We need a right-angle gearmotor with a hollow output shaft, brushless, for people who build conveyors, gates and packaging lines. Today they hang a motor on a gearbox, add a coupling and lose space and a day of alignment. I want one unit that slides over the driven shaft and bolts on. Figure on 3,000 a year. Ratings: 373 W from a 130 V DC bus, 30:1, 66.7 rpm and 45 N m at the shaft, continuous in 40 °C air, and 2,113 N radial load at either end of the hollow shaft. Lines get hosed down, so IP66, and nobody will ever regrease it. The drive, fuses and any brake sit in the customer's machine.

It has to fit what's out there. The bore takes a 1 inch shaft with a 1/4 inch key. The mounting face has four M8 holes on an 85.1 mm circle round the bore, at 45 degrees. Four corner holes take M10 from either face, 119.9 mm apart along the motor and 86.8 mm across, the far pair 43.4 mm behind the output axis. Cables end in M23 plugs: three phases and earth on one, and on the other 5 V, 256 pulses per motor turn and commutation signals. Keep it under 440 mm long, 140 mm wide along the bore, 185 mm high with connectors, and 14 kg. A fitter must be able to change the motor while the gearbox stays on its shaft.

I'd like to build it for about $420. We turn, mill, grind, hob, broach, weld and wind in house. Around us are foundries for sand, gravity and pressure casting, forges, extruders, moulders, press shops, sheet-metal and laser shops, platers, heat treaters and board assemblers. Nobody here can generate or lap bevel gears.

The designer's answer:

**What 45 N m from 373 W leaves for losses**

45 N m at 66.7 rpm (6.98 rad/s) is 314 W, so the gearing may lose only 16% of the motor's 373 W. The motor turns at 2,000 rpm and gives 1.78 N m. The host's current limit is taken as twice the rated current, so parts are sized for 90 N m at the output.

A single 30:1 worm stage is the cheap answer. At 70 to 75% efficiency it would deliver only 37 to 40 N m, so it loses. Two stages of hardened gears can reach the figure.

**Turning the corner while the torque is small**

The right-angle stage can come first or last. Last, its ring gear would sit round the hollow shaft and carry 45 N m. First, it carries about 10 N m, and a 56 mm ring fits beside the shaft. So a 6:1 hypoid stage comes first and a 5:1 helical stage follows.

The pinion's axis passes 11 mm above the cross shaft. A six-tooth pinion without offset would have a pitch radius of about 4.2 mm, a sixth of the ring's mean radius. The offset and a 43 degree helix allow 5.1 mm, and so a stouter root.

Nobody here can generate or lap a normal hypoid pair, and buying pairs in works against the cost aim. The pinion is therefore a plain hobbed cylinder, and the ring's curved teeth are milled to suit it, gap by gap. A cylinder also needs no setting along its axis. Both are case-hardened 16MnCr5, superfinished in a vibratory bowl.

The helical pair has 14 and 70 teeth of module 1.25 on 54 mm centres. At peak, 90 N m over a 45 mm pitch radius is 2,000 N. Over a 20 mm face, with a form factor of about 2.7, that gives 216 MPa at the tooth root, half the 430 MPa or so that case-hardened teeth endure. The hypoid ring carries up to 850 N on a 5.5 mm face; its root and contact stresses must be worked out before release.

**A hollow shaft that keeps its bore true**

The shaft is hardened stainless 420, because hose water reaches its bore and its seal tracks. It runs in two 6008 bearings, 75 mm apart between centres. A 2,113 N load at the shaft's end, 21.7 mm outside the bearing, puts 2,724 N on that bearing, and the gear at rated torque adds up to 824 N. With a catalogue rating near 16.8 kN, (16.8/3.55)³ is 106 million turns, or about 26,000 hours.

The output gear is pressed on with 0.04 mm, keyed and held by a ring. The press would squeeze the bore, so the bore is relieved to 25.8 mm over 33 mm there. The key is only 8 mm wide, light for a 45 mm seat, to leave wall over the bore. Its seat lies opposite the customer's keyway.

**A deep case with a thin cover**

Two equal case halves would split the motor's 48 mm pilot bore. Instead the case is a deep tub that holds the whole motor flange, and the cover is 14.5 mm thick. Two dowels line up the bearing seats. The joint is metal on metal with an O-ring in a groove, so tightening the cover doesn't change the shafts' 0.05 mm end play, which shims set.

Case, cover, adapter, rear housing and lid are A380 die castings with 4 mm general walls in the gear case and rear housing. At 3,000 a year the dies are expected to pay back against sand castings milled all over, which the cost aim wouldn't carry. Machining is kept mostly to mating faces, seats, grooves and holes; the lid's form is used as cast.

**The motor**

Twelve slots and eight poles give short end turns, with one coil on each tooth. The rotor is 58.8 mm across and 80 mm long. Rated torque asks for a shear of 1.78/(2π × 0.0294² × 0.08), or 4.1 kPa, at its surface, modest enough to try without a fan. Losses are estimated at 35 W and the housing at 75 °C in 40 °C air, both to be tested. Those 35 W leave out the gears' 59 W, so the whole unit's temperature still has to be calculated.

Cogging repeats every 15 degrees, so the rotor's rear half is turned by 7.5 degrees to cancel most of it. The magnets are bonded to the core under a glass-fibre sleeve. Rotor and stator sheets are 0.5 mm electrical steel, stamped, because the stator's field alternates at 133 Hz and its slots make the rotor's flux ripple.

The stator housing is a sawn 6063 extrusion. A casting 141 mm long with 0.7 degrees of draft would leave 1.7 mm a side to bore away. The housing is shrunk on the stack with 0.09 mm. Aluminium outgrows steel by 11.5 millionths per degree, so the fit lasts about 75 K above room temperature, to 95 °C, less what the tolerances take, which isn't worked out.

**Holding the rotor against the pinion's thrust**

At peak the pinion sees 694 N round its pitch circle and 345 N pushing it off the ring, together 775 N sideways, and about 650 N along its axis, in either direction. The front 6204 takes this thrust. A lock nut holds its inner ring, and a 4 mm S355 plate clamps its outer ring. The rear 6202 floats under a wave spring.

The pinion's 8.5 mm shank is pressed and pinned into the 42CrMo4 shaft. Where it leaves the shaft, 775 N × 6 mm plus 650 N × 5.1 mm is 8 N m with the load at mid-face, or about 130 MPa. Torque, the press fit's notch and a load nearer the toe raise that; the fatigue sum is yet to be done. The pin hole lies two shank diameters further in, away from that bending.

**Changing the motor from its rear**

Screws through an outside flange would need a wider flange. Screws from inside the adapter would mean dismantling the motor to reach them. Four M5 bolts, 170 mm long, run instead through the stator stack and adapter into the gear case. Their heads bear on the stack and also clamp it on its shoulder. With the lid off, a long key reaches them through holes in the rear housing. The motor then draws back 31 mm, its pinion unwinding from the ring.

**Keeping water out and signals in**

Two 40 × 58 × 7 double-lip seals close the output, and one of 17 × 40 × 7 keeps grease out of the motor. O-rings sit on the spigots, the motor flange, the gear cover and the connectors. A 2 mm foam gasket, clamped to 1.4 mm, seals the lid.

A magnet on the shaft's end and one sensor chip (not drawn) give both pulses and commutation signals, which serves the cost aim better than a bought encoder. Three phase leads pass a grommet to the windings. Seven signal leads end in a keyed plug, and the earth has its own screw. The M23 elbows face the gearbox; facing rearward, their mouths would stand 11 mm beyond the lid.

**Order of assembly**

Both gear shafts are built on the bench and lowered in mesh into the case, followed by about 200 g of grease and the cover. The rotor goes into the adapter first. The wound frame then comes down over it on guide rods, so the magnets can't snap against the bore. The motor is wired and tested alone, wound into the ring gear and bolted up. The encoder is zeroed before the lid closes.

**Check against the brief**

- 373 W, 130 V: designed for; heating to be calculated and tested.
- 30:1 and 66.7 rpm: met, by 36/6 × 70/14 at 2,000 rpm.
- 45 N m: to be tested. 1.78 × 30 × 0.84 is 44.9 N m, and the 84% is an estimate.
- 2,113 N radial: output bearings about 26,000 hours by calculation; whole unit to be tested.
- Bore 25.42 mm, keyway 6.37 mm, M8 on 85.1 mm, M10 at 119.9 × 86.8 mm, two M23 sockets: met.
- 256 pulses and commutation signals: not shown; the sensor chip must be chosen, drawn and tested.
- Length 396 mm of 440, width 125 mm of 140, height 167 mm of 185: met.
- Mass 12.7 kg of 14: an estimate, to be weighed.
- IP66 and grease for life: to be tested. The foam lid gasket is the seal to watch.
- Motor change with the gearbox in place: met, by the lid and four bolts.
- $420: not costed; parts and dies need quotes first. Die castings, the hobbed pinion and the single sensor chip serve it.

Open points and known trade-offs: the motor stands 12.5 mm beyond the plane of the mounting face, so the customer's plate must stop short of the motor flange, 89 mm from the output axis. The buyer must be asked whether existing plates do; if not, a spacer is needed. The gears can be driven backward, so a gate needs its own brake. The hypoid pair isn't lapped, so its contact pattern and noise need proving. The encoder sees the motor, not the output, and so misses gear backlash.

design.py (build123d, millimetres) builds the pieces and their assembly, and ends with product, the parts list, where each made piece names the folder of its shop programs. Its other words: bodies: what moves as one, the first standing still; joins: how the copies of a body hold; joints: a tree, each at 0 in the pose drawn; flexible: thin and springy; couples: gears, screws, belts and cables; cables: drawn only; order: each copy with the way it comes from, and how far; show: about six seconds of the product at work; stands: false if it is held, hung or bolted down; mounted: what a wall, door or bench holds; carries: the load of its use; yearly: how many are made in a year; spec: the ratings, loads, sizes and flows of such a product; drives: what moves each axis; tools: tool points with their payload. Part 1 of 3:

FILE: design.py
"""Right-angle hollow-shaft brushless gearmotor: 373 W, 130 V, 30:1, hypoid stage first and helical stage second."""

import functools
import math
from collections import namedtuple

from build123d import *


# Gearhead pieces: X toward the motor, Y up, Z along the bore toward the cover; the origin is the middle of the output axis.
# Motor pieces: Z along the motor toward its rear, Y up. Sizes that end in _Y are distances from the output axis along the motor.

Gear = namedtuple("Gear", "module teeth helix shift addendum backlash start width")  # shift and addendum in modules; + is a right hand

STOCK, CAST_R = 0.5, 0.8  # on the machined faces and in the corners of die castings
PLAY = 0.04  # of a spigot in its bore
OUTPUT_PRESS, CROSS_PRESS, PINION_PRESS = 0.04, 0.025, 0.02  # of each gear, between two faces ground to IT6
LEAD_IN, SHOULDER_BREAK, SEAM = 0.5, 0.2, 0.4  # chamfers: of fits, of the shoulders that bearings stand against, and on the seams of the housings
SHIM, END_PLAY = 0.2, 0.05  # each shim is picked to measure at assembly, and leaves the gear shafts this play
LID_GASKET, LID_REBATE = 2, 1.4  # foam, as cut and as clamped

# Gear case and cover, outside
CASE_HALF_WIDTH, CASE_HALF_HEIGHT, CORNER_R = 50, 53.6, 10.2
CORNER_NOSE, CORNER_MOTOR, CORNER_RISE = -43.4, 76.5, 43.4
CASE_MID = (CORNER_NOSE + CORNER_MOTOR) / 2
CASE_HALF_LENGTH = CORNER_MOTOR + CORNER_R - CASE_MID
CORNERS = [(x, y) for x in (CORNER_NOSE, CORNER_MOTOR) for y in (-CORNER_RISE, CORNER_RISE)]
CASE_DRAFT, CORE_DRAFT, PIN_DRAFT = 0.7, 0.7, 0.6
JOINT_Z = CASE_HALF_WIDTH - 14.5  # the cover seats metal on metal
FLUTE_END, FLUTE_SLOPE, FLUTE_R = -6, 8.5, 4.5  # the flutes beside the corner bosses
FLUTE_BLENDS = (6, 2)  # of their sloping ends: into the case's outside, and into the flute
WAIST = [(34, CASE_HALF_HEIGHT), (54.5, 42), (59, 38), (CASE_HALF_LENGTH, 23)]  # a quarter of the fluted body, from the case's middle
WAIST_R = (35, 16)
RIM, RIM_CORNER, RIM_R = 4.9, (30.7, 22.1), 8  # the eight-sided rim of the side faces
RECESS, RECESS_R, HUB_R, WEB_HALF = 3, 5.5, 36.2, 7.8
PAD_X, PAD_SIZE = (-37, 68), (14, 0.4, 3.5)  # locating pads on the parting line: length, height, half width
BOSS_D, BOSS_HEIGHT, BOSS_GROOVE = 66, 7.1, (2.5, 2, 0.7)  # seal boss; its groove for a shaft cover: from the face, width, depth
INPUT_FACE, FLANGE_D, FLANGE_THICKNESS = 98.8, 115, 9.6
FLANGE_BACK = INPUT_FACE - FLANGE_THICKNESS
NECK_R, NECK_FLAT, NECK_START = 54.5, 48, 79.5
FACE_CIRCLE, FACE_THREAD, FACE_DEPTH = 85.1, 8, 23.9  # four M8 x 1.25 mounting holes
FACE_HOLES = [(FACE_CIRCLE / 2 * math.cos(math.radians(a)), FACE_CIRCLE / 2 * math.sin(math.radians(a))) for a in range(45, 360, 90)]
CORNER_THREAD, CORNER_BORE, CORNER_RELIEF, CORNER_DEPTH = 10, 8.6, 10.4, 25.1  # four M10 x 1.5 mounting holes, tapped from both sides
COVER_SCREW_AT = (46.5, CASE_HALF_HEIGHT - 4.5)  # from the case's middle
COVER_SCREWS = [(CASE_MID + x * COVER_SCREW_AT[0], y * COVER_SCREW_AT[1]) for x in (-1, 1) for y in (-1, 1)]
NOTCH_R, NOTCH_Z = 5, 43.5

# Motor, outside
MOTOR_HALF, MOTOR_CORNER, MOTOR_CORNER_R = 62.2, 57, 2.5  # crowned square: at the middle of a side, at a corner
MOTOR_DRAFT, REAR_SWELL = 0.6, 0.3
AXIS_HEIGHT = MOTOR_HALF + REAR_SWELL
HOUSING_Y, REAR_Y, LID_Y, END_Y = 146, 287, 338, 342.5
ADAPTER_LENGTH, HOUSING_LENGTH, REAR_LENGTH = HOUSING_Y - INPUT_FACE, REAR_Y - HOUSING_Y, LID_Y - REAR_Y
EAR, COLLAR, BELLY, BELL_R = 4.5, 5.5, (62.2, 21), 64.5  # adapter: corner thickness, round length, (r, z) on the swell, radius at the corners
EAR_R = 1  # on the edge of its square
TIE_HALF = 51
TIES = [(x, y) for x in (-TIE_HALF, TIE_HALF) for y in (-TIE_HALF, TIE_HALF)]
WITNESS = (0.4, 0.2)  # fine line round the middle of the stator housing: width, depth
PAD_HALF, PAD_TOP, PAD_BLEND = 41, 63, 1.5
SOCKET_X, SOCKET_Z, SOCKET_HOLE = 20.5, 28, 18  # on the rear housing: signals at +X, power at -X

# M23 angled flange receptacle
M23_FLANGE, M23_PLATE, M23_HOLES = 25.5, 2.6, 19.8
M23_AXIS, M23_MOUTH, M23_BARREL, M23_BORE, M23_FLAT = 25.7, 38.6, 22.6, 20.4, 0.4
M23_BODY_D, M23_FRONT, M23_BACK, M23_COLUMN = 27, 19, 13.5, 25
M23_SWIVEL = (10, 21, 14)  # height of its seam; diameter and top of the neck inside
M23_INSERT, M23_TAIL, M23_TIP = (17, 27), 13, 35.5  # along the mouth's axis
SIGNAL_PINS = [(5.5, 90 + 40 * k) for k in range(9)] + [(2.3, 30 + 120 * k) for k in range(3)]  # (radius, angle)
POWER_PINS, SPARE_PLACES = [(5.9, 60 * k) for k in range(4)], [(5.5, 228), (2.2, 270), (6.2, 270), (5.5, 312)]
SIGNAL_PIN_D, POWER_PIN_D = 1, 2

# Hollow shaft: 1 inch bore with a 1/4 inch keyway to ANSI B17.1
SHAFT_HALF, SHAFT_END_D, BORE, KEYWAY, KEYWAY_ACROSS = 59.2, 39, 25.42, 6.37, 28.3
BORE_LINE = (46, 0.8)  # fine line in each end of the bore: from the middle, width
SEAL_TRACK, TRACK_END = 39.96, 57.3  # h11
RELIEF_D, RELIEF = 25.8, (0, 33)  # under the output gear, whose press fit closes the bore by 0.02

# Tapped holes: diameter -> (pitch, tap drill), ISO metric coarse
TAPS = {2.5: (0.45, 2.05), 3: (0.5, 2.5), 4: (0.7, 3.3), 5: (0.8, 4.2), 6: (1, 5), 8: (1.25, 6.8), 10: (1.5, CORNER_BORE)}

# Ball bearings and lip seals: (bore, outside, width); the rotor's bearings are sealed and greased, the gearhead's run in its grease
OUTPUT_BEARING, CROSS_BEARING, FRONT_BEARING, REAR_BEARING = (40, 68, 15), (12, 32, 10), (20, 47, 14), (15, 35, 11)
OUTPUT_SEAL, INPUT_SEAL = (40, 58, 7), (17, 40, 7)
OUTPUT_JOURNAL, CROSS_JOURNAL, FRONT_JOURNAL, REAR_JOURNAL = (size[0] + 0.01 for size in (OUTPUT_BEARING, CROSS_BEARING, FRONT_BEARING, REAR_BEARING))  # k5
# H7: only the turning inner rings are tight, so each bearing keeps its normal clearance and goes into its seat by hand
OUTPUT_SEAT_D, CROSS_SEAT_D, FRONT_SEAT_D, REAR_SEAT_D = (size[1] + 0.015 for size in (OUTPUT_BEARING, CROSS_BEARING, FRONT_BEARING, REAR_BEARING))
CASE_SEATS = (OUTPUT_BEARING[2] + SHIM, CROSS_BEARING[2] + SHIM)  # their depths
COVER_SEATS = (OUTPUT_BEARING[2] + END_PLAY, CROSS_BEARING[2] + SHIM + END_PLAY)
# DIN 471 rings: (shaft, groove, thickness, radial width); DIN 6885 keys: (width, height, length, depth in the shaft)
OUTPUT_CIRCLIP, CROSS_CIRCLIP = (45, 42.5, 1.75, 4.7), (17, 16.2, 1, 2.3)
OUTPUT_KEY, CROSS_KEY = (8, 7, 18, 4), (5, 5, 14, 3)  # the first is light for its shaft, to leave wall over the bore
CIRCLIP_PLAY, KEY_PLAY = 0.1, 0.3
OUTPUT_SHIM, CROSS_SHIM = (55, OUTPUT_BEARING[1]), (22, CROSS_BEARING[1])  # bore, outside
NUT_THREAD, NUT_PITCH, NUT_D, NUT_WIDTH, NUT_FACE, NUT_SLOT = 20, 1, 32, 6, 26, (4, 2)  # lock nut KM 4 to DIN 981

# Gearing, 6 x 5 = 30:1
CENTRES, OFFSET = 54, 11
CROSS_AT = (math.sqrt(CENTRES**2 - OFFSET**2), -OFFSET)
HELIX = math.degrees(math.acos(1.25 * (14 + 70) / 2 / CENTRES))
HELICAL_PINION = Gear(module=1.25, teeth=14, helix=HELIX, shift=0.3, addendum=1.3, backlash=0.06, start=5, width=25)
OUTPUT_GEAR = Gear(module=1.25, teeth=70, helix=-HELIX, shift=-0.3, addendum=0.7, backlash=0.06, start=6, width=20)
# The hypoid pinion is hobbed, so it is a cylinder that needs no setting along its axis, and the ring's teeth lie in a plane
# Both are superfinished after hardening, in place of lapping them as a pair
HYPOID_PINION = Gear(module=1.25, teeth=6, helix=43, shift=0.65, addendum=1.35, backlash=0.06, start=0, width=14)
RING_TEETH, RING_INNER, RING_OUTER, RING_BACKLASH, RING_CROWN = 36, 22.5, 28, 0.1, 0.01  # crown: each flank falls away so far at both its ends
RING_TOP, RING_FOOT, RING_ROOT, RING_WEB, RING_BACK, RING_END = -4.8, -6.4, -7.1, -10, -15, -26  # below the pinion's axis
RING_ROOT_R, RING_HUB_D = 0.8, 28
HYPOID_RATIO, HELICAL_RATIO = RING_TEETH / HYPOID_PINION.teeth, OUTPUT_GEAR.teeth / HELICAL_PINION.teeth
PINION_Y, PINION_TOE, HEEL_R = 67.5, (11.5, 1.5), 0.8  # toe: diameter, length of its cone; the heel runs into the shank at 45 degrees, with a radius
SHANK_D, SHANK_LENGTH, PIN_D, PIN_AT = 8.5, 21, 2.5, 17  # the shank stands on the floor of its hole; the pin lies two diameters in, where it no longer bends

# Inside of gear case and cover
WALL, ROOM_R, CORNER_BOSS_D, SCREW_BOSS_D, SCREW_WEB, DOWEL_BOSS_D = 4, 2, 15.8, 9.8, 8, 9.6
COVER_LIP, NOTCH_BOSS_D = 0.9, 15  # the cover's wall stands so far inside the case's; its bosses leave 3 of wall round the screws' notches
COVER_ORING, COVER_GROOVE = (142, 1.5), 2  # the O-ring in the cover's face: bore, cord; the width of its groove
LEDGE, NECK_LEDGE = -4, -37  # tops of the walls behind the flutes
CROTCH = (34.5, -22, 4, 11)  # cored where three bosses meet: x, y, diameter, depth
FLOOR, DECK = 43, 30  # from the middle plane: inner face of the side walls, inner face of all four bearings
HUB_WALL, SEAL_LIP_D, SEAL_SUNK = 4, 54, 2
SEAL_FLOOR = CASE_HALF_WIDTH + BOSS_HEIGHT - SEAL_SUNK - OUTPUT_SEAL[2]
FACE_BOSS_D, FACE_BOSS_TOP = 13.5, -20.5
DOWEL_D, DOWEL_LENGTH, DOWELS = 4, 16, [(-COVER_SCREW_AT[1], 22), (45, -COVER_SCREW_AT[1])]
DOWEL_DEPTH = DOWEL_LENGTH / 2 + 1
COVER_THREAD, COVER_THREAD_DEPTH, COVER_HOLE, CORNER_SINK = 4, 11, 4.3, (0.8, 0.3)  # sink: outside, and in the joint
SHAFT_WAIST, SHAFT_COLLAR, CROSS_NECK, CROSS_COLLAR = 45, (51, 5), 14.5, (20, 3)
CROSS_SHOULDER = (17.5, 3)  # the helical pinion runs on in a cone up to its 6201, which asks for a shoulder of 16.2: diameter, length

# Joint of gear case and adapter
PILOT_D, PILOT_LENGTH, WINDOW_D = 48, 10, 30
PILOT_ORING, FLANGE_ORING, SPIGOT_ORING, SOCKET_ORING = (45, 2), (106, 1.5), (116, 1.5), (19, 1.5)  # bore, cord
GROOVE_DEPTH, GROOVE_WIDTH = 0.78, 1.4  # of an O-ring's groove, in cords
# Four through screws hold the finished motor on the gearhead. Their heads bear on the stator stack, and each lies behind a tooth.
FLANGE_SCREW_R, FLANGE_SCREW_ANGLES, FLANGE_THREAD, FLANGE_THREAD_DEPTH = 48, (60, 120, 240, 300), 5, 12.5
THROUGH_LENGTH, THROUGH_THREAD, THROUGH_HOLE = 170, 22, 6
THROUGH_SINK, THROUGH_WAY = 8, 10  # leads their tips into the adapter; passes their heads through the rear housing's web and the end insulators
FLANGE_POCKET = (28, 51.5, 13.2)  # inner radius, outer radius, depth
POCKET_STEP = (-44.5, 32, 6.5)  # beyond the neck they are shallow: below, above, depth
ADAPTER_WEB, ADAPTER_ROOM_R, NUT_WAY, SEAL_WAY = 4, 56.3, 41, 36  # ways: inside the shoulders of the front bearing and of the input seal
FRONT_SEAT, NIP = 9.5, 0.17  # the outer ring stands so far proud, and 0.05 at its least width: the retainer always clamps it
FRONT_HUB = FRONT_SEAT + FRONT_BEARING[2] - NIP
# The retainer is one screw diameter thick, so its screws stretch enough to keep their preload, and it bears that preload without yielding
RETAINER_D, RETAINER_BORE, RETAINER_THICKNESS, RETAINER_SCREW_R, RETAINER_HOLE, RETAINER_THREAD_DEPTH = 72, 38, 4, 29, 4.5, 10
BOSS_CORE = (5, 8)  # the retainer's bosses are cored from the front: diameter, depth

# Motor
SPIGOT_D, SPIGOT_LENGTH = 119, 5
HOUSING_BORE, HOUSING_VOID, TIE_THREAD_DEPTH = 103, (65, 5, 22), 14  # void: radius, width, arc
STATOR_D, STATOR_BORE, STACK, SLOTS, POLES = 105, 60, 80, 12, 8
LAMINATION, STACK_Y = 0.5, 177.5
SHEETS, STACK_END_Y = round(STACK / LAMINATION), STACK_Y + STACK
SHRINK, STATOR_WAY = 0.09, 107  # the housing goes on at 150 C and is tight up to 95 C; behind the stack its bore is wider
STATOR_KEY, STATOR_KEY_ANGLE = (4, 1.5), 45  # a nose on the rim, which lies in a groove of the housing and clocks the holes: width, height
TOOTH_HALF, TOOTH_TIP, YOKE, SLOT_MOUTH = 4, 31.8, 41.5, 2.6  # a winding needle of 2.2 passes the mouth, and a lane as wide stays between the coils
LINER, INSULATOR, GUARD = 0.25, 2, (1.5, 7)  # guard walls of the end insulator: thickness, height
INSULATOR_D, WEDGE = 96, (5.6, 0.6)  # slot wedge: width, thickness
COIL_INNER, COIL_OUTER, WIRE, TURNS = 32.4, 41, 1, 21  # three layers; the copper fills a third of the slot
AIR_GAP, SLEEVE, MAGNET, MAGNET_ARC = 0.6, 0.3, 3, 32.5
SKEW = 180 / math.lcm(SLOTS, POLES)  # the rotor's rear half is turned by half a period of the cogging, which then cancels
ROTOR_R = STATOR_BORE / 2 - AIR_GAP
CORE_R = ROTOR_R - SLEEVE - MAGNET
CORE_BORE, CORE_HOLES, NIB = 24, (18.5, 6), (5.4, 0.6)  # holes: radius, diameter; nibs between the magnets: width, height
NOSE_Y, NOSE_D = PINION_Y + HYPOID_PINION.width, INPUT_SEAL[0] - 0.03  # the nose is the input seal's track, h11
FRONT_BEARING_Y = INPUT_FACE + FRONT_SEAT
THREAD_Y, THREAD_RELIEF = FRONT_BEARING_Y - NUT_WIDTH - 1, (18.4, 2)  # the relief lies half under the nut and half under the bearing: diameter, width
ROTOR_BODY_D, ROTOR_TAIL_D = 28, 22
KNURL_START = 8  # the bonded stack is pressed onto a knurl that begins so far from the shoulder
REAR_SEAT, WAVE_GAP = -9, 1.8
REAR_FLOOR = REAR_SEAT + REAR_BEARING[2] + WAVE_GAP
REAR_WALL, REAR_WEB, REAR_PASSAGE, TIE_BOSS_D, TIE_SEAT, TIE_COUNTERBORE = 4, 4, 26, 15.5, 20, 9.5
PAD_WALL, SOCKET_THREAD_DEPTH = 7, 4.2  # the socket screws end blind in this wall
LEAD_WINDOW, GROMMET = (0, 38, 10), (6, 14, 11, 2)  # x, y, diameter; bore, head, barb, length of each
LID_SCREW_AT, LID_BOSS_D, LID_THREAD_DEPTH = (55.6, 34), 9, 8
LID_RIM, LID_PAD_D = 1.3, 5  # on these the lid seats, outside its gasket
LID_THICKNESS = END_Y - LID_Y
EARTH_AT, EARTH_BOSS_D, EARTH_TOP, EARTH_THREAD_DEPTH, LOCK_WASHER = (-42, 14), 8.6, 14, 9, (4.3, 8, 0.5)

# Encoder
HUB_Y, HUB_D, HUB_LENGTH, HUB_BORE, HUB_DEPTH = REAR_Y + 6, 20, 15, 10, 10
SET_SCREW_AT, FLAT_DEPTH, SENSOR_MAGNET = 5, 0.5, (6, 3)
POST_TOP, POST_D, POST_PITCH, POST_THREAD_DEPTH = 23.5, 7, 40, 6.5
POSTS = [(x * POST_PITCH / 2, y * POST_PITCH / 2) for x in (-1, 1) for y in (-1, 1)]
BOARD, BOARD_R, BOARD_THICKNESS, BOARD_HOLE = 50, 4, 1.6, 3.2
HEADER_RISE, HEADER_PINS, HEADER_PITCH, HEADER_HEIGHT, PLUG_TOP = 17, 7, 2, 6, 8  # JST PH


# ---------------------------------------------------------------- shared sketches and features


def slope(degrees):
    return math.tan(math.radians(degrees))


def polar(r, degrees):
    return r * math.cos(math.radians(degrees)), r * math.sin(math.radians(degrees))


def at_height(shape, z):
    return [e for e in shape.edges() if abs(e.bounding_box().min.Z - z) < 1e-3 and abs(e.bounding_box().max.Z - z) < 1e-3]


def nearest(vertices, points):
    return [vertices.sort_by_distance((*p, 0))[0] for p in points]


def sharp_corners(sketch):
    ends = [(e.position_at(t), e.tangent_at(t)) for e in sketch.edges() for t in (0, 1)]
    ways = lambda v: [way for point, way in ends if (point - v.center()).length < 1e-4]
    return [v for v in sketch.vertices() if abs(ways(v)[0].dot(ways(v)[1])) < 0.999]


def four_quarters(quarter, mid=0):
    """A closed outline from its quarter, which runs from the top to the right."""
    right = quarter + [(x, -y) for x, y in reversed(quarter)]
    return [(mid + x, y) for x, y in reversed(right + [(-x, y) for x, y in reversed(right)])]


def half_section(points, rounded=(), radius=CAST_R):
    """The sketch of a turned shape, from (r, z) points; rounded: which of them take the radius."""
    with BuildSketch(Plane.XZ) as section:
        with BuildLine():
            Polyline(*points, close=True)
        make_face()
        if rounded:
            fillet(nearest(section.vertices(), [points[k] for k in rounded]), radius)
    return section.sketch


def drafted(sketch, z, length, angle, edge=0):
    """A sketch drawn from z over a length, up or down, narrowing by a draft angle; its far edge is rounded."""
    way, solids = (0, 0, math.copysign(1, length)), []
    for face in (Pos(0, 0, z) * sketch).faces():
        with BuildPart() as part:
            extrude(face, abs(length), dir=way)
            draft([f for f in part.faces() if f.bounding_box().size.Z > 0.01], Plane((0, 0, z), z_dir=way), angle)
            if edge:
                fillet(at_height(part, z + length), edge)
        solids.append(part.part.solid())
    return Part(solids)


def case_outline(inset=0):
    with BuildSketch() as outline:
        with Locations((CASE_MID, 0)):
            RectangleRounded(2 * (CASE_HALF_LENGTH - inset), 2 * (CASE_HALF_HEIGHT - inset), CORNER_R - inset)
    return outline.sketch


def cover_outline(inset=0):
    return case_outline(JOINT_Z * slope(CASE_DRAFT) + inset)


def waist_outline():
    with BuildSketch() as outline:
        Polygon(*four_quarters(WAIST, CASE_MID), align=None)
        for corner, radius in zip((WAIST[0], WAIST[-1]), WAIST_R):
            fillet(nearest(outline.vertices(), four_quarters([corner], CASE_MID)), radius)
    return outline.sketch


def fluted_outline():
    with BuildSketch() as outline:
        add(waist_outline())
        with Locations(*CORNERS):
            Circle(CORNER_R)
        fillet(sharp_corners(outline), FLUTE_R)
    return outline.sketch


def recess_outline(mounting_side):
    """The sunken field inside the eight-sided rim; on the mounting side it goes round the four tapped bosses."""
    with BuildSketch() as field:
        Polygon(*four_quarters([(RIM_CORNER[0], CASE_HALF_HEIGHT - RIM), (CASE_HALF_LENGTH - RIM, RIM_CORNER[1])], CASE_MID), align=None)
        fillet(field.vertices(), RIM_R)
        Circle(HUB_R, mode=Mode.SUBTRACT)
        if mounting_side:
            with PolarLocations(0, 2, 135, 180):
                Rectangle(FACE_CIRCLE, 2 * WEB_HALF, align=(Align.MIN, Align.CENTER), mode=Mode.SUBTRACT)
            with Locations(*[p for p in FACE_HOLES if p[0] > 0]):
                Circle(WEB_HALF, mode=Mode.SUBTRACT)
        else:
            with Locations((-CASE_HALF_HEIGHT, 0)):
                Rectangle(2 * (CASE_HALF_HEIGHT - HUB_R) + 4, 2 * WEB_HALF, mode=Mode.SUBTRACT)
        fillet(sharp_corners(field), RECESS_R)
    return field.sketch


def motor_outline(grow=0):
    """The motor's square with its crowned sides."""
    half, corner = MOTOR_HALF + grow, MOTOR_CORNER + grow
    with BuildSketch() as outline:
        with BuildLine():
            for angle in range(0, 360, 90):
                ThreePointArc(polar(corner * math.sqrt(2), angle - 45), polar(half, angle), polar(corner * math.sqrt(2), angle + 45))
        make_face()
        fillet(outline.vertices(), MOTOR_CORNER_R)
    return outline.sketch


def circle(d, *centres):
    with BuildSketch() as sketch:
        with Locations(*(centres or [(0, 0)])):
            Circle(d / 2)
    return sketch.sketch


# ---------------------------------------------------------------- outer bodies of the castings


def flute_ends():
    """The belt below the parting line, in which the flutes run out; it is blended oversize and then trimmed."""
    foot, over = FLUTE_END - FLUTE_SLOPE, 0.3
    with BuildPart() as belt:
        add(drafted(case_outline(-over), 0, foot, CASE_DRAFT))
        chamfer(at_height(belt, foot), FLUTE_SLOPE + over)
        fillet(belt.edges().group_by(Axis.Z)[2], FLUTE_BLENDS[0])
        add(drafted(offset(fluted_outline(), -0.05, mode=Mode.PRIVATE), 0, 2 * foot, CASE_DRAFT))
        fillet([e for e in belt.edges(Select.NEW) if e.bounding_box().max.Z < -1], FLUTE_BLENDS[1])
        add(drafted(case_outline(), 0, 2 * foot, CASE_DRAFT), mode=Mode.INTERSECT)
    return belt.part


def case_body():
    face = -CASE_HALF_WIDTH - STOCK
    with BuildPart() as neck:
        with BuildSketch(Plane.YZ.offset(NECK_START)):
            Circle(NECK_R)
        extrude(amount=FLANGE_BACK + 1 - NECK_START)
        fillet(neck.edges().sort_by(Axis.X)[0], 4)
        split(bisect_by=Plane.XY.offset(-NECK_FLAT))
        split(bisect_by=Plane.XY.offset(JOINT_Z + STOCK), keep=Keep.BOTTOM)
    with BuildPart() as flange:
        with BuildSketch() as section:
            Polygon((FLANGE_BACK - 2.5, 0), (INPUT_FACE + STOCK, 0), (INPUT_FACE + STOCK, FLANGE_D / 2), (FLANGE_BACK + 0.2, FLANGE_D / 2), align=None)
            fillet(nearest(section.vertices(), [(FLANGE_BACK, FLANGE_D / 2)]), 2.5)
        revolve(axis=Axis.X)
    with BuildSketch() as pads:
        with Locations(*[(x, y) for x in PAD_X for y in (1 - CASE_HALF_HEIGHT, CASE_HALF_HEIGHT - 1)]):
            Rectangle(PAD_SIZE[0], 2 + 2 * PAD_SIZE[1])
    with BuildPart() as body:
        add(drafted(fluted_outline(), 0, face, CASE_DRAFT, 1.5))
        add(flute_ends())
        add(drafted(case_outline(), 0, JOINT_Z + STOCK, CASE_DRAFT))
        add(drafted(recess_outline(True), face, RECESS + STOCK, 40, 2.5), mode=Mode.SUBTRACT)
        add(boss(BOSS_D + 2 * STOCK + 0.4, face, -BOSS_HEIGHT, 1.5))
        add([neck.part, flange.part])
        for way in (-1, 1):
            add(drafted(pads.sketch, 0, way * PAD_SIZE[2], 2))
    return body.part


def cover_body():
    with BuildSketch() as notches:
        for x, y in COVER_SCREWS:
            with Locations((x, y + math.copysign(NOTCH_R, y))):
                SlotCenterToCenter(2 * NOTCH_R, 2 * NOTCH_R + 0.4, rotation=90)
    face = CASE_HALF_WIDTH + STOCK
    with BuildPart() as body:
        add(drafted(cover_outline(), JOINT_Z - STOCK, face - JOINT_Z + STOCK, 1, 1.5))
        add(drafted(recess_outline(False), face, -RECESS - STOCK, 40, 2.5), mode=Mode.SUBTRACT)
        add(boss(BOSS_D + 2 * STOCK + 0.4, face, BOSS_HEIGHT, 1.5))
        add(drafted(notches.sketch, face, NOTCH_Z - face, 2), mode=Mode.SUBTRACT)
    return body.part


def adapter_body():
    ear_z = ADAPTER_LENGTH - EAR
    with BuildPart() as body:
        with BuildSketch(Plane.XZ) as section:
            with BuildLine():
                Polyline((FLANGE_D / 2, COLLAR), (FLANGE_D / 2 - 0.1, -STOCK), (0, -STOCK), (0, ADAPTER_LENGTH + STOCK), (90, ADAPTER_LENGTH + STOCK),
                         (90, ear_z), (BELL_R, ear_z))
                ThreePointArc((BELL_R, ear_z), BELLY, (FLANGE_D / 2, COLLAR))
            make_face()
            fillet(nearest(section.vertices(), [(BELL_R, ear_z)]), 1.5)
        revolve(axis=Axis.Z)
        add(drafted(motor_outline(), ADAPTER_LENGTH + STOCK, -ADAPTER_LENGTH - 2, MOTOR_DRAFT), mode=Mode.INTERSECT)
        fillet([e for e in body.edges(Select.NEW) if e.bounding_box().max.Z < ADAPTER_LENGTH], EAR_R)
    return body.part


def rear_body():
    with BuildPart() as pad:
        with BuildSketch(Plane.XZ.offset(-PAD_TOP + 6)) as outline:
            with Locations((0, 1)):
                Trapezoid(2 * PAD_HALF + 5, 2 * REAR_LENGTH, 91, align=(Align.CENTER, Align.MIN))
            fillet(outline.vertices(), 5)
        extrude(amount=-6 - STOCK, taper=20)
    with BuildPart() as body:
        add(pad.part, rotation=(-MOTOR_DRAFT, 0, 0))
        split(bisect_by=Plane.XY.offset(REAR_LENGTH + STOCK), keep=Keep.BOTTOM)
        add(drafted(motor_outline(REAR_SWELL), REAR_LENGTH + STOCK, -REAR_LENGTH - 2 * STOCK, MOTOR_DRAFT))
        fillet([e for e in body.edges(Select.NEW) if e.bounding_box().min.Z < REAR_LENGTH], PAD_BLEND)
    return body.part


# ---------------------------------------------------------------- holes, seats and shafts; each hole goes down from its origin


def turned(points, rounded=()):
    with BuildPart() as part:
        revolve(half_section(points, rounded), Axis.Z)
    return part.part


def ring(bore, outside, start, end):
    return turned([(bore / 2, start), (outside / 2, start), (outside / 2, end), (bore / 2, end)])


def cone(d, z, length, draft):
    """What a core pin leaves open: d across at z, narrowing over its length."""
    return turned([(0, z), (d / 2, z), (d / 2 - abs(length) * slope(draft), z + length), (0, z + length)])


def boss(d, z, length, draft):
    """A cast boss that stands on z with a flared foot."""
    way = math.copysign(1, length)
    foot = [(0, z - 0.2 * way), (d / 2 + 0.9, z - 0.2 * way), (d / 2 + 0.9, z), (d / 2, z)]
    return turned([*foot, (d / 2 - abs(length) * slope(draft), z + length), (0, z + length)], (3,))


def drill_depth(d, depth):
    return depth + 2 * TAPS[d][0]


def drilled(d, depth):
    return turned([(0, 0), (d / 2, 0), (d / 2, -depth), (0, -depth - d / 2 * slope(20))])


def tapped(d, depth, sink=0):
    core, deep = TAPS[d][1] / 2, drill_depth(d, depth)
    mouth = [(d / 2 + sink, 0), (d / 2, -sink)] if sink else [(d / 2, 0)]
    return turned([(0, 0), *mouth, (d / 2, -depth), (core, -depth), (core, -deep), (0, -deep - core * slope(20))])


def seat(d, depth, clear=2):
    """A bore with a lead-in."""
    return turned([(0, clear), (d / 2 + LEAD_IN, clear), (d / 2 + LEAD_IN, 0), (d / 2, -LEAD_IN), (d / 2, -depth), (0, -depth)])


def stepped(start, steps, bore=0, shoulders=()):
    """The outline of a shaft from (diameter, end) pairs; each outer corner has a lead-in, but is only broken at the shoulders named."""
    points, before = [(bore / 2, start)], 0
    for (d, end), after in zip(steps, [d for d, _ in steps[1:]] + [0]):
        rises = (max(d - other, 0) / 2 for other in (before, after))
        lead, tail = (rise if rise < LEAD_IN + 0.1 else SHOULDER_BREAK if z in shoulders else LEAD_IN for rise, z in zip(rises, (start, end)))
        points += [(d / 2 - lead, start), (d / 2, start + lead)] if lead else [(d / 2, start)]
        points += [(d / 2, end - tail), (d / 2 - tail, end)] if tail else [(d / 2, end)]
        start, before = end, d
    points.append((bore / 2, start))
    return [p for p, q in zip(points, points[1:] + points[:1]) if math.dist(p, q) > 1e-6]


def circlip_groove(size, face, way):
    """The groove of a ring that bears on a face; way: the side of that face on which it lies."""
    return ring(size[1], size[0] + 2, face, face + way * (size[2] + CIRCLIP_PLAY))


def oring_groove(oring, d, middle):
    cord = oring[1]
    return ring(d - 2 * GROOVE_DEPTH * cord, d + 2, middle - GROOVE_WIDTH * cord / 2, middle + GROOVE_WIDTH * cord / 2)


def key_seat(key, d, middle, angle=0):
    with BuildPart() as pocket:
        with BuildSketch(Plane.YZ.offset(d / 2 - key[3])):
            with Locations((0, middle)):
                SlotOverall(key[2], key[0], rotation=90)
        extrude(amount=key[1])
    return Rot(0, 0, angle) * pocket.part


def keyway_top(key, d):
    return d / 2 - key[3] + key[1] + KEY_PLAY


def keyway(width, top, length=200):
    with BuildPart() as slot:
        Box(top, width, length, align=(Align.MIN, Align.CENTER, Align.CENTER))
    return slot.part


def facing(z, way=1):
    """The plane of a face that looks up or down."""
    return Plane((0, 0, z), x_dir=(1, 0, 0), z_dir=(0, 0, way))


def on_face(points, z, way=1):
    return [Location(facing(z, way).shift_origin((x, y, z))) for x, y in points]


# ---------------------------------------------------------------- gear teeth


def pitch_radius(gear):
    return gear.module * gear.teeth / 2 / math.cos(math.radians(gear.helix))


def tip_radius(gear):
    return pitch_radius(gear) + gear.addendum * gear.module


def root_radius(gear):
    return pitch_radius(gear) - (1.25 - gear.shift) * gear.module


def twist(gear):
    """Radians by which the teeth wind in a millimetre."""
    return slope(gear.helix) / pitch_radius(gear)


def half_tooth(gear, r):
    """Half the angle that an involute tooth of 20 degrees takes at a radius."""
    involute = lambda a: math.tan(a) - a
    pressure = math.atan(slope(20) / math.cos(math.radians(gear.helix)))
    base = pitch_radius(gear) * math.cos(pressure)
    at_pitch = (math.pi / 2 + 2 * gear.shift * slope(20) - gear.backlash / gear.module) / gear.teeth
    return at_pitch + involute(pressure) - involute(math.acos(min(base / r, 1)))


def toothed(gear):
    """A helical wheel; at its start, the middle of a tooth lies on +X."""
    root, tip = root_radius(gear), tip_radius(gear)
    radii = [root + (tip - root) * k / 5 for k in range(6)]
    pitch = 360 / gear.teeth
    rising, falling = ([polar(r, side * math.degrees(half_tooth(gear, r))) for r in radii] for side in (-1, 1))
    with BuildLine() as tooth:
        Spline(*rising)
        ThreePointArc(rising[-1], (tip, 0), falling[-1])
        Spline(*falling)
        ThreePointArc(falling[0], polar(root, pitch / 2), polar(root, pitch - math.degrees(half_tooth(gear, root))))
    section = Face(Wire([Pos(0, 0, gear.start) * Rot(0, 0, k * pitch) * e for k in range(gear.teeth) for e in tooth.edges()]))
    return Solid.extrude_linear_with_rotation(section, (0, 0, gear.start), (0, 0, gear.width), math.degrees(twist(gear) * gear.width))


def tooth_end(gear, d, z, length):
    """What the lathe takes off the teeth at their end z: a cone from the diameter d up to their tips."""
    tip = tip_radius(gear)
    return turned([(d / 2, z), (tip + 1, z), (tip + 1, z + length * (tip + 1 - d / 2) / (tip - d / 2))])


def ring_flank(r, z, side):
    """The angle of a flank of the ring gear's first gap: as far as the pinion's tooth reaches there while the two roll."""
    pinion, reach = HYPOID_PINION, []
    across = math.sqrt((tip_radius(pinion) + 0.03) ** 2 - z * z)
    crown = RING_CROWN * ((2 * r - RING_INNER - RING_OUTER) / (RING_OUTER - RING_INNER)) ** 2
    for k in range(-60, 61):
        v = across * k / 60
        place = math.asin((OFFSET + v) / r)
        along = CROSS_AT[0] + r * math.cos(place) - PINION_Y
        turn = math.atan2(v, -z) - twist(pinion) * along
        reach.append(side * (place - turn / HYPOID_RATIO) + half_tooth(pinion, math.hypot(v, z)) / HYPOID_RATIO)
    return math.degrees(side * (max(reach) + (RING_BACKLASH / 2 + crown) / r))


def ring_section(r):
    """Across the first gap at a radius: the points of its two flanks from the top down, and the bottom of its root."""
    middle = (ring_flank(r, RING_FOOT, -1) + ring_flank(r, RING_FOOT, 1)) / 2
    in_plane = lambda angle: r / math.cos(math.radians(angle - middle))

    def point(z, side):
        half = side * (ring_flank(in_plane(ring_flank(r, z, side)), z, side) - middle)
        angle = middle + side * max(half, math.degrees(RING_ROOT_R / r))
        return Vector(*polar(in_plane(angle), angle), z)

    levels = [RING_TOP + 0.1 + (RING_FOOT - RING_TOP - 0.1) * k / 4 for k in range(5)]
    return [point(z, -1) for z in levels], [point(z, 1) for z in levels], Vector(*polar(r, middle), RING_ROOT)


def ring_gap():
    """One curved tooth space of the ring gear, with a round root."""
    sections = []
    for k in range(6):
        left, right, root = ring_section(RING_INNER - 0.4 + (RING_OUTER - RING_INNER + 0.8) * k / 5)
        sections.append(Wire([Edge.make_spline(left), Edge.make_three_point_arc(left[-1], root, right[-1]), Edge.make_spline(right[::-1]),
                              Edge.make_line(right[0], left[0])]))
    return Solid.make_loft(sections)


# ---------------------------------------------------------------- gearhead


def room_outline(grow=0, screw_boss=SCREW_BOSS_D):
    """The inside of the gear case at its joint; grow: of walls and bosses."""
    with BuildSketch() as outline:
        with Locations((CASE_MID, 0)):
            Rectangle(2 * (CASE_HALF_LENGTH - WALL - grow), 2 * (CASE_HALF_HEIGHT - WALL - grow))
        for points, d in ((CORNERS, CORNER_BOSS_D), (COVER_SCREWS, screw_boss), (DOWELS, DOWEL_BOSS_D)):
            with Locations(*points):
                Circle(d / 2 + grow, mode=Mode.SUBTRACT)
        for (x, y), (u, _) in zip(COVER_SCREWS, CORNERS):  # a web from each screw boss to its corner
            with Locations((x, y)):
                Rectangle(2 * CORNER_R, SCREW_WEB + 2 * grow, rotation=90 - math.copysign(90, u - x), align=(Align.MIN, Align.CENTER), mode=Mode.SUBTRACT)
        fillet(sharp_corners(outline), ROOM_R - grow)
    return outline.sketch


def cover_room_outline():
    return room_outline(COVER_LIP, NOTCH_BOSS_D - 2 * COVER_LIP)


def cover_groove(across=0.5):
    """A line along the O-ring's groove, which lies round the case's room and inside all holes; across: 0.5 in its middle, 1 at its outer wall."""
    with BuildSketch() as line:
        offset(room_outline(), across * COVER_GROOVE, kind=Kind.INTERSECTION)
    return line.sketch


def bearing_deck(face_boss=False):
    """The hub of the output bearing and the boss of the cross shaft's, as one outline; in the case they join the nearest M8 boss."""
    with BuildSketch() as deck:
        Circle(OUTPUT_BEARING[1] / 2 + HUB_WALL + STOCK)
        with Locations(CROSS_AT):
            Circle(CROSS_BEARING[1] / 2 + HUB_WALL)
        if face_boss:
            Polygon((0, 0), FACE_HOLES[-1], CROSS_AT, align=None)
            SlotCenterPoint((Vector(FACE_HOLES[-1]) + Vector(CROSS_AT)) / 2, CROSS_AT, 2 * WALL)
            with Locations(FACE_HOLES[-1]):
                Circle(FACE_BOSS_D / 2 + 1)
        fillet(sharp_corners(deck), 2)
    return deck.sketch


def cored_seats():
    """What the die leaves open for both bearings and the seal, on the cover's side."""
    bearing, seal, cross = OUTPUT_BEARING[1] / 2 - STOCK, OUTPUT_SEAL[1] / 2 - STOCK, CROSS_BEARING[1] / 2 - STOCK
    shoulder, cross_shoulder, end = DECK + OUTPUT_BEARING[2] - STOCK, DECK + CROSS_BEARING[2] + SHIM - STOCK, CASE_HALF_WIDTH + BOSS_HEIGHT + STOCK
    output = turned([(0, DECK - 1), (bearing + 0.1, DECK - 1), (bearing - 0.3, shoulder), (SEAL_LIP_D / 2, shoulder),
                     (SEAL_LIP_D / 2 + 0.2, SEAL_FLOOR + STOCK), (seal - 0.2, SEAL_FLOOR + STOCK), (seal + 0.1, end), (0, end)], (2, 5))
    blind = turned([(0, DECK - 1), (cross + 0.1, DECK - 1), (cross - 0.3, cross_shoulder), (cross - 3, cross_shoulder), (cross - 3.3, FLOOR), (0, FLOOR)], (2, 4))
    return [output, Pos(*CROSS_AT) * blind]


def side_machining(depths):
    """Side face, seal boss and bearing seats, on the cover's side."""
    face, end, r = CASE_HALF_WIDTH, CASE_HALF_WIDTH + BOSS_HEIGHT, BOSS_D / 2
    start, width, depth = BOSS_GROOVE
    with BuildPart() as cuts:
        revolve(half_section([(r, face), (110, face), (110, face + 0.6), (r + 3, face + 0.6), (r + 3, end + 1), (0, end + 1), (0, end),
                              (r - LEAD_IN, end), (r, end - LEAD_IN), (r, face + start + width), (r - depth, face + start + width),
                              (r - depth, face + start), (r, face + start)]), Axis.Z)
        split(bisect_by=Plane.YZ.offset(FLANGE_BACK - 1.2), keep=Keep.BOTTOM)
        with Locations(facing(end)):
            add(seat(OUTPUT_SEAL[1], end - SEAL_FLOOR, 0.5))
    return [cuts.part, facing(DECK, -1) * seat(OUTPUT_SEAT_D, depths[0]), Pos(*CROSS_AT) * Location(facing(DECK, -1)) * seat(CROSS_SEAT_D, depths[1])]


INPUT_PLANE = Plane((INPUT_FACE, 0, 0), x_dir=(0, 0, 1), z_dir=(1, 0, 0))
FLANGE_SCREWS = [polar(FLANGE_SCREW_R, a) for a in FLANGE_SCREW_ANGLES]


def flange_pockets():
    """Four, between the ribs that carry the motor's through screws."""
    inner, outer, _ = FLANGE_POCKET
    with BuildSketch() as pockets:
        Circle(outer)
        Circle(inner, mode=Mode.SUBTRACT)
        with Locations(*[Rot(0, 0, angle) for angle in FLANGE_SCREW_ANGLES]):
            Rectangle(outer + 1, 4, align=(Align.MIN, Align.CENTER), mode=Mode.SUBTRACT)
        with Locations(*FLANGE_SCREWS):
            Circle(FLANGE_THREAD + 0.3, mode=Mode.SUBTRACT)
        fillet(sharp_corners(pockets), 2)
    return pockets.sketch


def case_room():
    top = JOINT_Z + STOCK
    with BuildSketch() as bosses:  # round the M8 threads, tied to the walls at the nose
        with Locations(*FACE_HOLES):
            Circle(FACE_BOSS_D / 2 + 0.4)
        with PolarLocations(FACE_CIRCLE / 2 + 9, 2, 135, 180):
            Rectangle(18, WALL)
    with BuildPart() as room:
        add(drafted(room_outline(), top, -FLOOR - top, CORE_DRAFT))
        for start, end, ledge in ((-FLANGE_D, CORNER_MOTOR, LEDGE), (CORNER_MOTOR, FLANGE_D, NECK_LEDGE)):
            with BuildSketch(mode=Mode.PRIVATE) as backing:
                with Locations((start, 0)):
                    Rectangle(end - start, FLANGE_D, align=(Align.MIN, Align.CENTER))
                add(offset(waist_outline(), -WALL - 0.2, mode=Mode.PRIVATE), mode=Mode.SUBTRACT)
            add(drafted(backing.sketch, -FLOOR, FLOOR + ledge, 0.6), mode=Mode.SUBTRACT)
        add(drafted(bearing_deck(True), -FLOOR, FLOOR - DECK, 2), mode=Mode.SUBTRACT)
        add(drafted(bosses.sketch, -FLOOR, FLOOR + FACE_BOSS_TOP, 1.2), mode=Mode.SUBTRACT)
        with Locations(CROTCH[:2]):
            add(cone(CROTCH[2], -DECK, -CROTCH[3], 3))
    return room.part


@functools.cache
def case_casting():
    top, face, (below, above, shallow) = JOINT_Z + STOCK, -CASE_HALF_WIDTH - STOCK, POCKET_STEP
    with BuildSketch() as steps:
        for x, side in ((below, Align.MAX), (above, Align.MIN)):
            with Locations((x, 0)):
                Rectangle(FLANGE_D / 2, FLANGE_D, align=(side, Align.CENTER))
    with BuildPart() as pockets:
        add(drafted(flange_pockets(), STOCK, -FLANGE_POCKET[2] - STOCK, 2, 1))
        add(drafted(steps.sketch, -FLANGE_POCKET[2] - 1, FLANGE_POCKET[2] + 1 - shallow, 3), mode=Mode.SUBTRACT)
    corner_pin, meeting = CORNER_BORE - 0.4, (face + top) / 2
    with BuildPart() as casting:
        add(case_body())
        add(case_room(), mode=Mode.SUBTRACT)
        add([core.mirror(Plane.XY) for core in cored_seats()], mode=Mode.SUBTRACT)
        with Locations(*CORNERS):
            add([cone(corner_pin, end, meeting - end, PIN_DRAFT) for end in (face, top)], mode=Mode.SUBTRACT)
        with Locations(*FACE_HOLES):
            add(cone(TAPS[FACE_THREAD][1] - 0.6, face, FACE_DEPTH + 1, 1.5), mode=Mode.SUBTRACT)
        with Locations(INPUT_PLANE):
            add([pockets.part, cone(PILOT_D - 2 * STOCK, STOCK, -PILOT_LENGTH - 1, 1.5), cone(WINDOW_D - 2 * STOCK, -PILOT_LENGTH, -4.5, 3)], mode=Mode.SUBTRACT)
            with Locations(*FLANGE_SCREWS):
                add(cone(TAPS[FLANGE_THREAD][1] - 0.4, STOCK, 1 - FLANGE_THREAD_DEPTH, 1.5), mode=Mode.SUBTRACT)
    return casting.part


@functools.cache
def make_gear_case():
    bore, cord = FLANGE_ORING
    with BuildPart() as case:
        add(case_casting())
        add([cut.mirror(Plane.XY) for cut in side_machining(CASE_SEATS)], mode=Mode.SUBTRACT)
        with Locations((FLANGE_BACK, 0, JOINT_Z)):
            Box(200, 200, 30, align=(Align.MAX, Align.CENTER, Align.MIN), mode=Mode.SUBTRACT)
        with Locations(*on_face(FACE_HOLES, -CASE_HALF_WIDTH, -1)):
            add(tapped(FACE_THREAD, FACE_DEPTH, 0.4), mode=Mode.SUBTRACT)
        with Locations(*CORNERS):
            Hole(CORNER_BORE / 2)
        for places, sink in zip((on_face(CORNERS, -CASE_HALF_WIDTH, -1), on_face(CORNERS, JOINT_Z)), CORNER_SINK):
            with Locations(*places):
                add(tapped(CORNER_THREAD, CORNER_DEPTH, sink), mode=Mode.SUBTRACT)
        with Locations(*on_face(COVER_SCREWS, JOINT_Z)):
            add(tapped(COVER_THREAD, COVER_THREAD_DEPTH), mode=Mode.SUBTRACT)
        with Locations(*on_face(DOWELS, JOINT_Z)):
            add(drilled(DOWEL_D, DOWEL_DEPTH), mode=Mode.SUBTRACT)
        with Locations(INPUT_PLANE):
            add([ring(0, FLANGE_D + 2, 0, 1), seat(PILOT_D, PILOT_LENGTH + 1), ring(0, WINDOW_D, -20, 0),
                 ring(bore, bore + 2 * GROOVE_WIDTH * cord, -GROOVE_DEPTH * cord, 0)], mode=Mode.SUBTRACT)
            with Locations(*FLANGE_SCREWS):
                add(tapped(FLANGE_THREAD, FLANGE_THREAD_DEPTH), mode=Mode.SUBTRACT)
    return case.part


@functools.cache
def cover_casting():
    joint, face = JOINT_Z - STOCK, CASE_HALF_WIDTH + STOCK
    with BuildPart() as casting:
        add(cover_body())
        add(drafted(cover_room_outline(), joint, FLOOR - joint, 3, 0.6), mode=Mode.SUBTRACT)
        add(drafted(bearing_deck(), FLOOR, DECK - FLOOR, 2))
        add(cored_seats(), mode=Mode.SUBTRACT)
        with Locations(*CORNERS):
            add(cone(CORNER_RELIEF - 0.6, face, joint - face, 2), mode=Mode.SUBTRACT)
        with Locations(*DOWELS):
            add(cone(DOWEL_D - 0.8, joint, DOWEL_LENGTH / 2, 2), mode=Mode.SUBTRACT)
    return casting.part


@functools.cache
def make_gear_cover():
    with BuildPart() as cover:
        add(cover_casting())
        add(side_machining(COVER_SEATS), mode=Mode.SUBTRACT)
        with BuildSketch(Plane.XY.offset(JOINT_Z)):
            add(case_outline(-1))
            add(bearing_deck(), mode=Mode.SUBTRACT)
        extrude(amount=-1, mode=Mode.SUBTRACT)
        chamfer(cover.faces(Select.LAST).filter_by(Axis.Z).sort_by(SortBy.AREA)[-1].outer_wire().edges(), SEAM)
        with BuildSketch(Plane.XY.offset(JOINT_Z)):
            add(cover_groove(1))
            add(room_outline(), mode=Mode.SUBTRACT)
        extrude(amount=GROOVE_DEPTH * COVER_ORING[1], mode=Mode.SUBTRACT)
        with Locations(*CORNERS):
            Hole(CORNER_RELIEF / 2)
        with Locations(*COVER_SCREWS):
            Hole(COVER_HOLE / 2)
        with Locations(*on_face(DOWELS, JOINT_Z, -1)):
            add(drilled(DOWEL_D + 0.02, DOWEL_DEPTH), mode=Mode.SUBTRACT)
    return cover.part


GEAR_END = OUTPUT_GEAR.start + OUTPUT_GEAR.width
GEAR_MIDDLE = OUTPUT_GEAR.start + OUTPUT_GEAR.width / 2
JOURNAL_END = DECK + OUTPUT_BEARING[2] + 1
HOLLOW_STEPS = [(SHAFT_END_D, -TRACK_END), (SEAL_TRACK, -JOURNAL_END), (OUTPUT_JOURNAL, -DECK), (SHAFT_WAIST, OUTPUT_GEAR.start - SHAFT_COLLAR[1]),
                (SHAFT_COLLAR[0], OUTPUT_GEAR.start), (OUTPUT_CIRCLIP[0] + OUTPUT_PRESS, DECK), (OUTPUT_JOURNAL, JOURNAL_END), (SEAL_TRACK, TRACK_END),
                (SHAFT_END_D, SHAFT_HALF)]
BORE_CHAMFER, GEAR_SHOULDERS = 1, (-DECK, DECK)
RELIEF_OUTLINE = [(BORE / 2 - 0.4, RELIEF[1] + 2), (RELIEF_D / 2, RELIEF[1]), (RELIEF_D / 2, RELIEF[0]), (BORE / 2 - 0.4, RELIEF[0] - 2)]


def make_hollow_shaft():
    with BuildPart() as shaft:
        revolve(half_section(stepped(-SHAFT_HALF, HOLLOW_STEPS, BORE, GEAR_SHOULDERS)), Axis.Z)
        chamfer([e for e in shaft.edges().filter_by(GeomType.CIRCLE) if e.radius < BORE / 2 + 0.01], BORE_CHAMFER)
        revolve(half_section(RELIEF_OUTLINE), Axis.Z, mode=Mode.SUBTRACT)
        with Locations((0, 0, -BORE_LINE[0]), (0, 0, BORE_LINE[0])):
            Cylinder(RELIEF_D / 2, BORE_LINE[1], mode=Mode.SUBTRACT)
        add([circlip_groove(OUTPUT_CIRCLIP, GEAR_END, 1), key_seat(OUTPUT_KEY, OUTPUT_CIRCLIP[0], GEAR_MIDDLE, 180), keyway(KEYWAY, KEYWAY_ACROSS - BORE / 2)],
            mode=Mode.SUBTRACT)
    return shaft.part


def wheel_bore(d, start, end):
    r = d / 2
    return [(r + LEAD_IN, end), (r, end - LEAD_IN), (r, start + LEAD_IN), (r + LEAD_IN, start)]


def make_output_gear():
    d = OUTPUT_CIRCLIP[0]
    with BuildPart() as gear:
        add(toothed(OUTPUT_GEAR))
        revolve(half_section([(0, OUTPUT_GEAR.start), (0, GEAR_END), *wheel_bore(d, OUTPUT_GEAR.start, GEAR_END)]), Axis.Z, mode=Mode.SUBTRACT)
        add(keyway(OUTPUT_KEY[0], keyway_top(OUTPUT_KEY, d)), mode=Mode.SUBTRACT)
    return gear.part


CROSS_END = DECK + CROSS_BEARING[2]
CROSS_KEY_AT = (RING_WEB + RING_END) / 2
CROSS_STEPS = [(CROSS_JOURNAL, -DECK), (CROSS_CIRCLIP[0] + CROSS_PRESS, RING_WEB), (CROSS_COLLAR[0], RING_WEB + CROSS_COLLAR[1]),
               (CROSS_NECK, DECK), (CROSS_JOURNAL, CROSS_END)]


def make_cross_shaft():
    with BuildPart() as shaft:
        add(toothed(HELICAL_PINION))
        add(tooth_end(HELICAL_PINION, CROSS_SHOULDER[0], DECK, -CROSS_SHOULDER[1]), mode=Mode.SUBTRACT)
        revolve(half_section(stepped(-CROSS_END, CROSS_STEPS, shoulders=GEAR_SHOULDERS)), Axis.Z)
        add([circlip_groove(CROSS_CIRCLIP, RING_END, -1), key_seat(CROSS_KEY, CROSS_CIRCLIP[0], CROSS_KEY_AT)], mode=Mode.SUBTRACT)
    return shaft.part


RING_BLANK = [(RING_HUB_D / 2 - LEAD_IN, RING_END), (RING_HUB_D / 2, RING_END + LEAD_IN), (RING_HUB_D / 2, RING_BACK - 2), (RING_HUB_D / 2 + 2, RING_BACK),
              (RING_OUTER - 1, RING_BACK), (RING_OUTER, RING_BACK + 1),
              (RING_OUTER, RING_TOP), (RING_INNER, RING_TOP), (RING_INNER, RING_WEB + 1), (RING_INNER - 1, RING_WEB)]

def make_ring_gear():
    d = CROSS_CIRCLIP[0]
    with BuildPart() as gear:
        revolve(half_section(RING_BLANK + wheel_bore(d, RING_END, RING_WEB)), Axis.Z)
        add(keyway(CROSS_KEY[0], keyway_top(CROSS_KEY, d)), mode=Mode.SUBTRACT)
        gap = ring_gap()
        with PolarLocations(0, RING_TEETH):
            add(gap, mode=Mode.SUBTRACT)
    return gear.part


def pinion_blank():
    """The corners of its turned outline, from the toe to the shank's end."""
    tip, r, face, end = tip_radius(HYPOID_PINION), (SHANK_D + PINION_PRESS) / 2, HYPOID_PINION.width, HYPOID_PINION.width + SHANK_LENGTH
    return [(0, 0), (PINION_TOE[0] / 2, 0), (tip, PINION_TOE[1]), (tip, face - tip + r), (r, face), (r, end - LEAD_IN), (r - LEAD_IN, end), (0, end)]


def make_hypoid_pinion():
    _, _, _, (tip, heel), (r, face), lead, (end_r, end), _ = pinion_blank()
    with BuildPart() as pinion:
        add([toothed(HYPOID_PINION), ring(0, SHANK_D + 0.2, 1, end)])
        add(tooth_end(HYPOID_PINION, PINION_TOE[0], 0, PINION_TOE[1]), mode=Mode.SUBTRACT)
        revolve(half_section([(tip + 1, heel - 1), (r, face), lead, (end_r, end), (tip + 1, end)], (1,), HEEL_R), Axis.Z, mode=Mode.SUBTRACT)
        with Locations(Plane.YZ.shift_origin((0, 0, face + PIN_AT))):
            Hole(PIN_D / 2)
    return pinion.part


# ---------------------------------------------------------------- motor

RETAINER_SCREWS = [polar(RETAINER_SCREW_R, a) for a in (90, 210, 330)]
PILOT_GROOVE, SPIGOT_GROOVE = -PILOT_LENGTH / 2 + 0.5, 2.1
INPUT_SEAL_FLOOR = -PILOT_LENGTH + INPUT_SEAL[2] + 0.3
SPIGOT_LEAD = (0.5, 1.2)  # radial, axial


def spigot_cut(d, face, length):
    """What the lathe takes off round a spigot that stands on a face; its end has a lead-in."""
    r, way, end = (d - PLAY) / 2, math.copysign(1, length), face + length
    return turned([(r, face), (95, face), (95, end + way), (0, end + way), (0, end), (r - SPIGOT_LEAD[0], end), (r, end - way * SPIGOT_LEAD[1])])


@functools.cache
def adapter_casting():
    rear, top = ADAPTER_LENGTH + STOCK, ADAPTER_LENGTH + SPIGOT_LENGTH + STOCK
    bearing, seal, nose = FRONT_BEARING[1] / 2 - STOCK, INPUT_SEAL[1] / 2 - STOCK, -PILOT_LENGTH - STOCK
    with BuildSketch() as hub:
        Circle(FRONT_BEARING[1] / 2 + HUB_WALL)
        with Locations(*RETAINER_SCREWS):
            Circle(4.3)
        fillet(sharp_corners(hub), 1)
    with BuildPart() as casting:
        add(adapter_body())
        add([boss(SPIGOT_D + 2 * STOCK + 0.3, rear, top - rear, 2), boss(PILOT_D + 2 * STOCK + 0.4, -STOCK, -PILOT_LENGTH, 1.5)])
        add(drafted(circle(2 * ADAPTER_ROOM_R), top, ADAPTER_WEB - top, 1.5, 2), mode=Mode.SUBTRACT)
        add(drafted(hub.sketch, ADAPTER_WEB, FRONT_HUB + STOCK - ADAPTER_WEB, 2))
        with Locations(*RETAINER_SCREWS):
            add(cone(BOSS_CORE[0], -STOCK, BOSS_CORE[1], 4), mode=Mode.SUBTRACT)
        revolve(half_section([(0, nose), (seal + 0.1, nose), (seal - 0.2, INPUT_SEAL_FLOOR - STOCK), (SEAL_WAY / 2, INPUT_SEAL_FLOOR - STOCK),
                              (SEAL_WAY / 2 + 0.1, -1), (NUT_WAY / 2 - 0.4, -1), (NUT_WAY / 2, FRONT_SEAT + STOCK), (bearing - 0.3, FRONT_SEAT + STOCK),
                              (bearing + 0.1, FRONT_HUB + STOCK), (0, FRONT_HUB + STOCK)], (2, 5, 7)), Axis.Z, mode=Mode.SUBTRACT)
    return casting.part


@functools.cache
def make_adapter():
    with BuildPart() as adapter:
        add(adapter_casting())
        add([spigot_cut(PILOT_D, 0, -PILOT_LENGTH), oring_groove(PILOT_ORING, PILOT_D, PILOT_GROOVE)], mode=Mode.SUBTRACT)
        revolve(half_section([(FLANGE_D / 2 - SEAM, 0), (FLANGE_D / 2 + 1, 0), (FLANGE_D / 2 + 1, SEAM + 1)]), Axis.Z, mode=Mode.SUBTRACT)
        add([spigot_cut(SPIGOT_D, ADAPTER_LENGTH, SPIGOT_LENGTH), oring_groove(SPIGOT_ORING, SPIGOT_D, ADAPTER_LENGTH + SPIGOT_GROOVE)], mode=Mode.SUBTRACT)
        with Locations(facing(-PILOT_LENGTH, -1)):
            add(seat(INPUT_SEAL[1], INPUT_SEAL_FLOOR + PILOT_LENGTH), mode=Mode.SUBTRACT)
        with Locations(facing(FRONT_HUB)):
            add([ring(0, RETAINER_D + 2, 0, 1), seat(FRONT_SEAT_D, FRONT_HUB - FRONT_SEAT)], mode=Mode.SUBTRACT)
            with Locations(*RETAINER_SCREWS):
                add(tapped(4, RETAINER_THREAD_DEPTH), mode=Mode.SUBTRACT)
        with Locations(*on_face(FLANGE_SCREWS, ADAPTER_WEB)):
            CounterSinkHole(THROUGH_HOLE / 2, THROUGH_SINK / 2, ADAPTER_WEB + 1, 90)
        with Locations(*TIES):
            Hole(5.5 / 2)
    return adapter.part


def retainer_outline():
    with BuildSketch() as plate:
        Circle(RETAINER_D / 2)
        Circle(RETAINER_BORE / 2, mode=Mode.SUBTRACT)
        with Locations(*RETAINER_SCREWS):
            Circle(RETAINER_HOLE / 2, mode=Mode.SUBTRACT)
    return plate.sketch


def make_retainer():
    with BuildPart() as retainer:
        extrude(retainer_outline(), RETAINER_THICKNESS)
    return retainer.part


def stator_key(play=0):
    width, height = STATOR_KEY
    with BuildSketch() as key:
        with PolarLocations(STATOR_D / 2 - height, 1, STATOR_KEY_ANGLE):
            RectangleRounded(4 * height + 2 * play, width + 2 * play, 0.5)
    return key.sketch


def housing_section():
    radius, width, arc = HOUSING_VOID
    with BuildSketch() as section:
        add(motor_outline())
        Circle(HOUSING_BORE / 2, mode=Mode.SUBTRACT)
        for angle in range(45, 360, 90):
            SlotArc(Edge.make_circle(radius, start_angle=angle - arc / 2, end_angle=angle + arc / 2), width, mode=Mode.SUBTRACT)
        add(stator_key(KEY_PLAY), mode=Mode.SUBTRACT)
    return section.sketch


STATOR_SEAT_D, RECESS_DEPTH = STATOR_D - SHRINK, SPIGOT_LENGTH + 0.5
STATOR_MOUTH = REAR_Y - STACK_END_Y - 1
REAR_BORES = [(SPIGOT_D, 0, RECESS_DEPTH), (STATOR_WAY, RECESS_DEPTH, STATOR_MOUTH), (STATOR_SEAT_D, STATOR_MOUTH, REAR_Y - STACK_Y)]  # diameter, mouth, floor


@functools.cache
def make_stator_housing():
    with BuildPart() as housing:
        extrude(housing_section(), HOUSING_LENGTH)
        chamfer([e for end in housing.faces().filter_by(Axis.Z) for e in end.outer_wire().edges()], SEAM)
        with Locations(facing(0, -1)):
            add(seat(SPIGOT_D, RECESS_DEPTH), mode=Mode.SUBTRACT)
        for d, mouth, floor in REAR_BORES:
            with Locations(facing(HOUSING_LENGTH - mouth)):
                add(seat(d, floor - mouth), mode=Mode.SUBTRACT)
        with Locations(*on_face(TIES, 0, -1), *on_face(TIES, HOUSING_LENGTH)):
            add(tapped(5, TIE_THREAD_DEPTH, SHOULDER_BREAK), mode=Mode.SUBTRACT)
        with BuildSketch(Plane.XY.offset(HOUSING_LENGTH / 2)):
            add(motor_outline(1))
            offset(motor_outline(), -WITNESS[1], mode=Mode.SUBTRACT)
        extrude(amount=WITNESS[0] / 2, both=True, mode=Mode.SUBTRACT)
    return housing.part
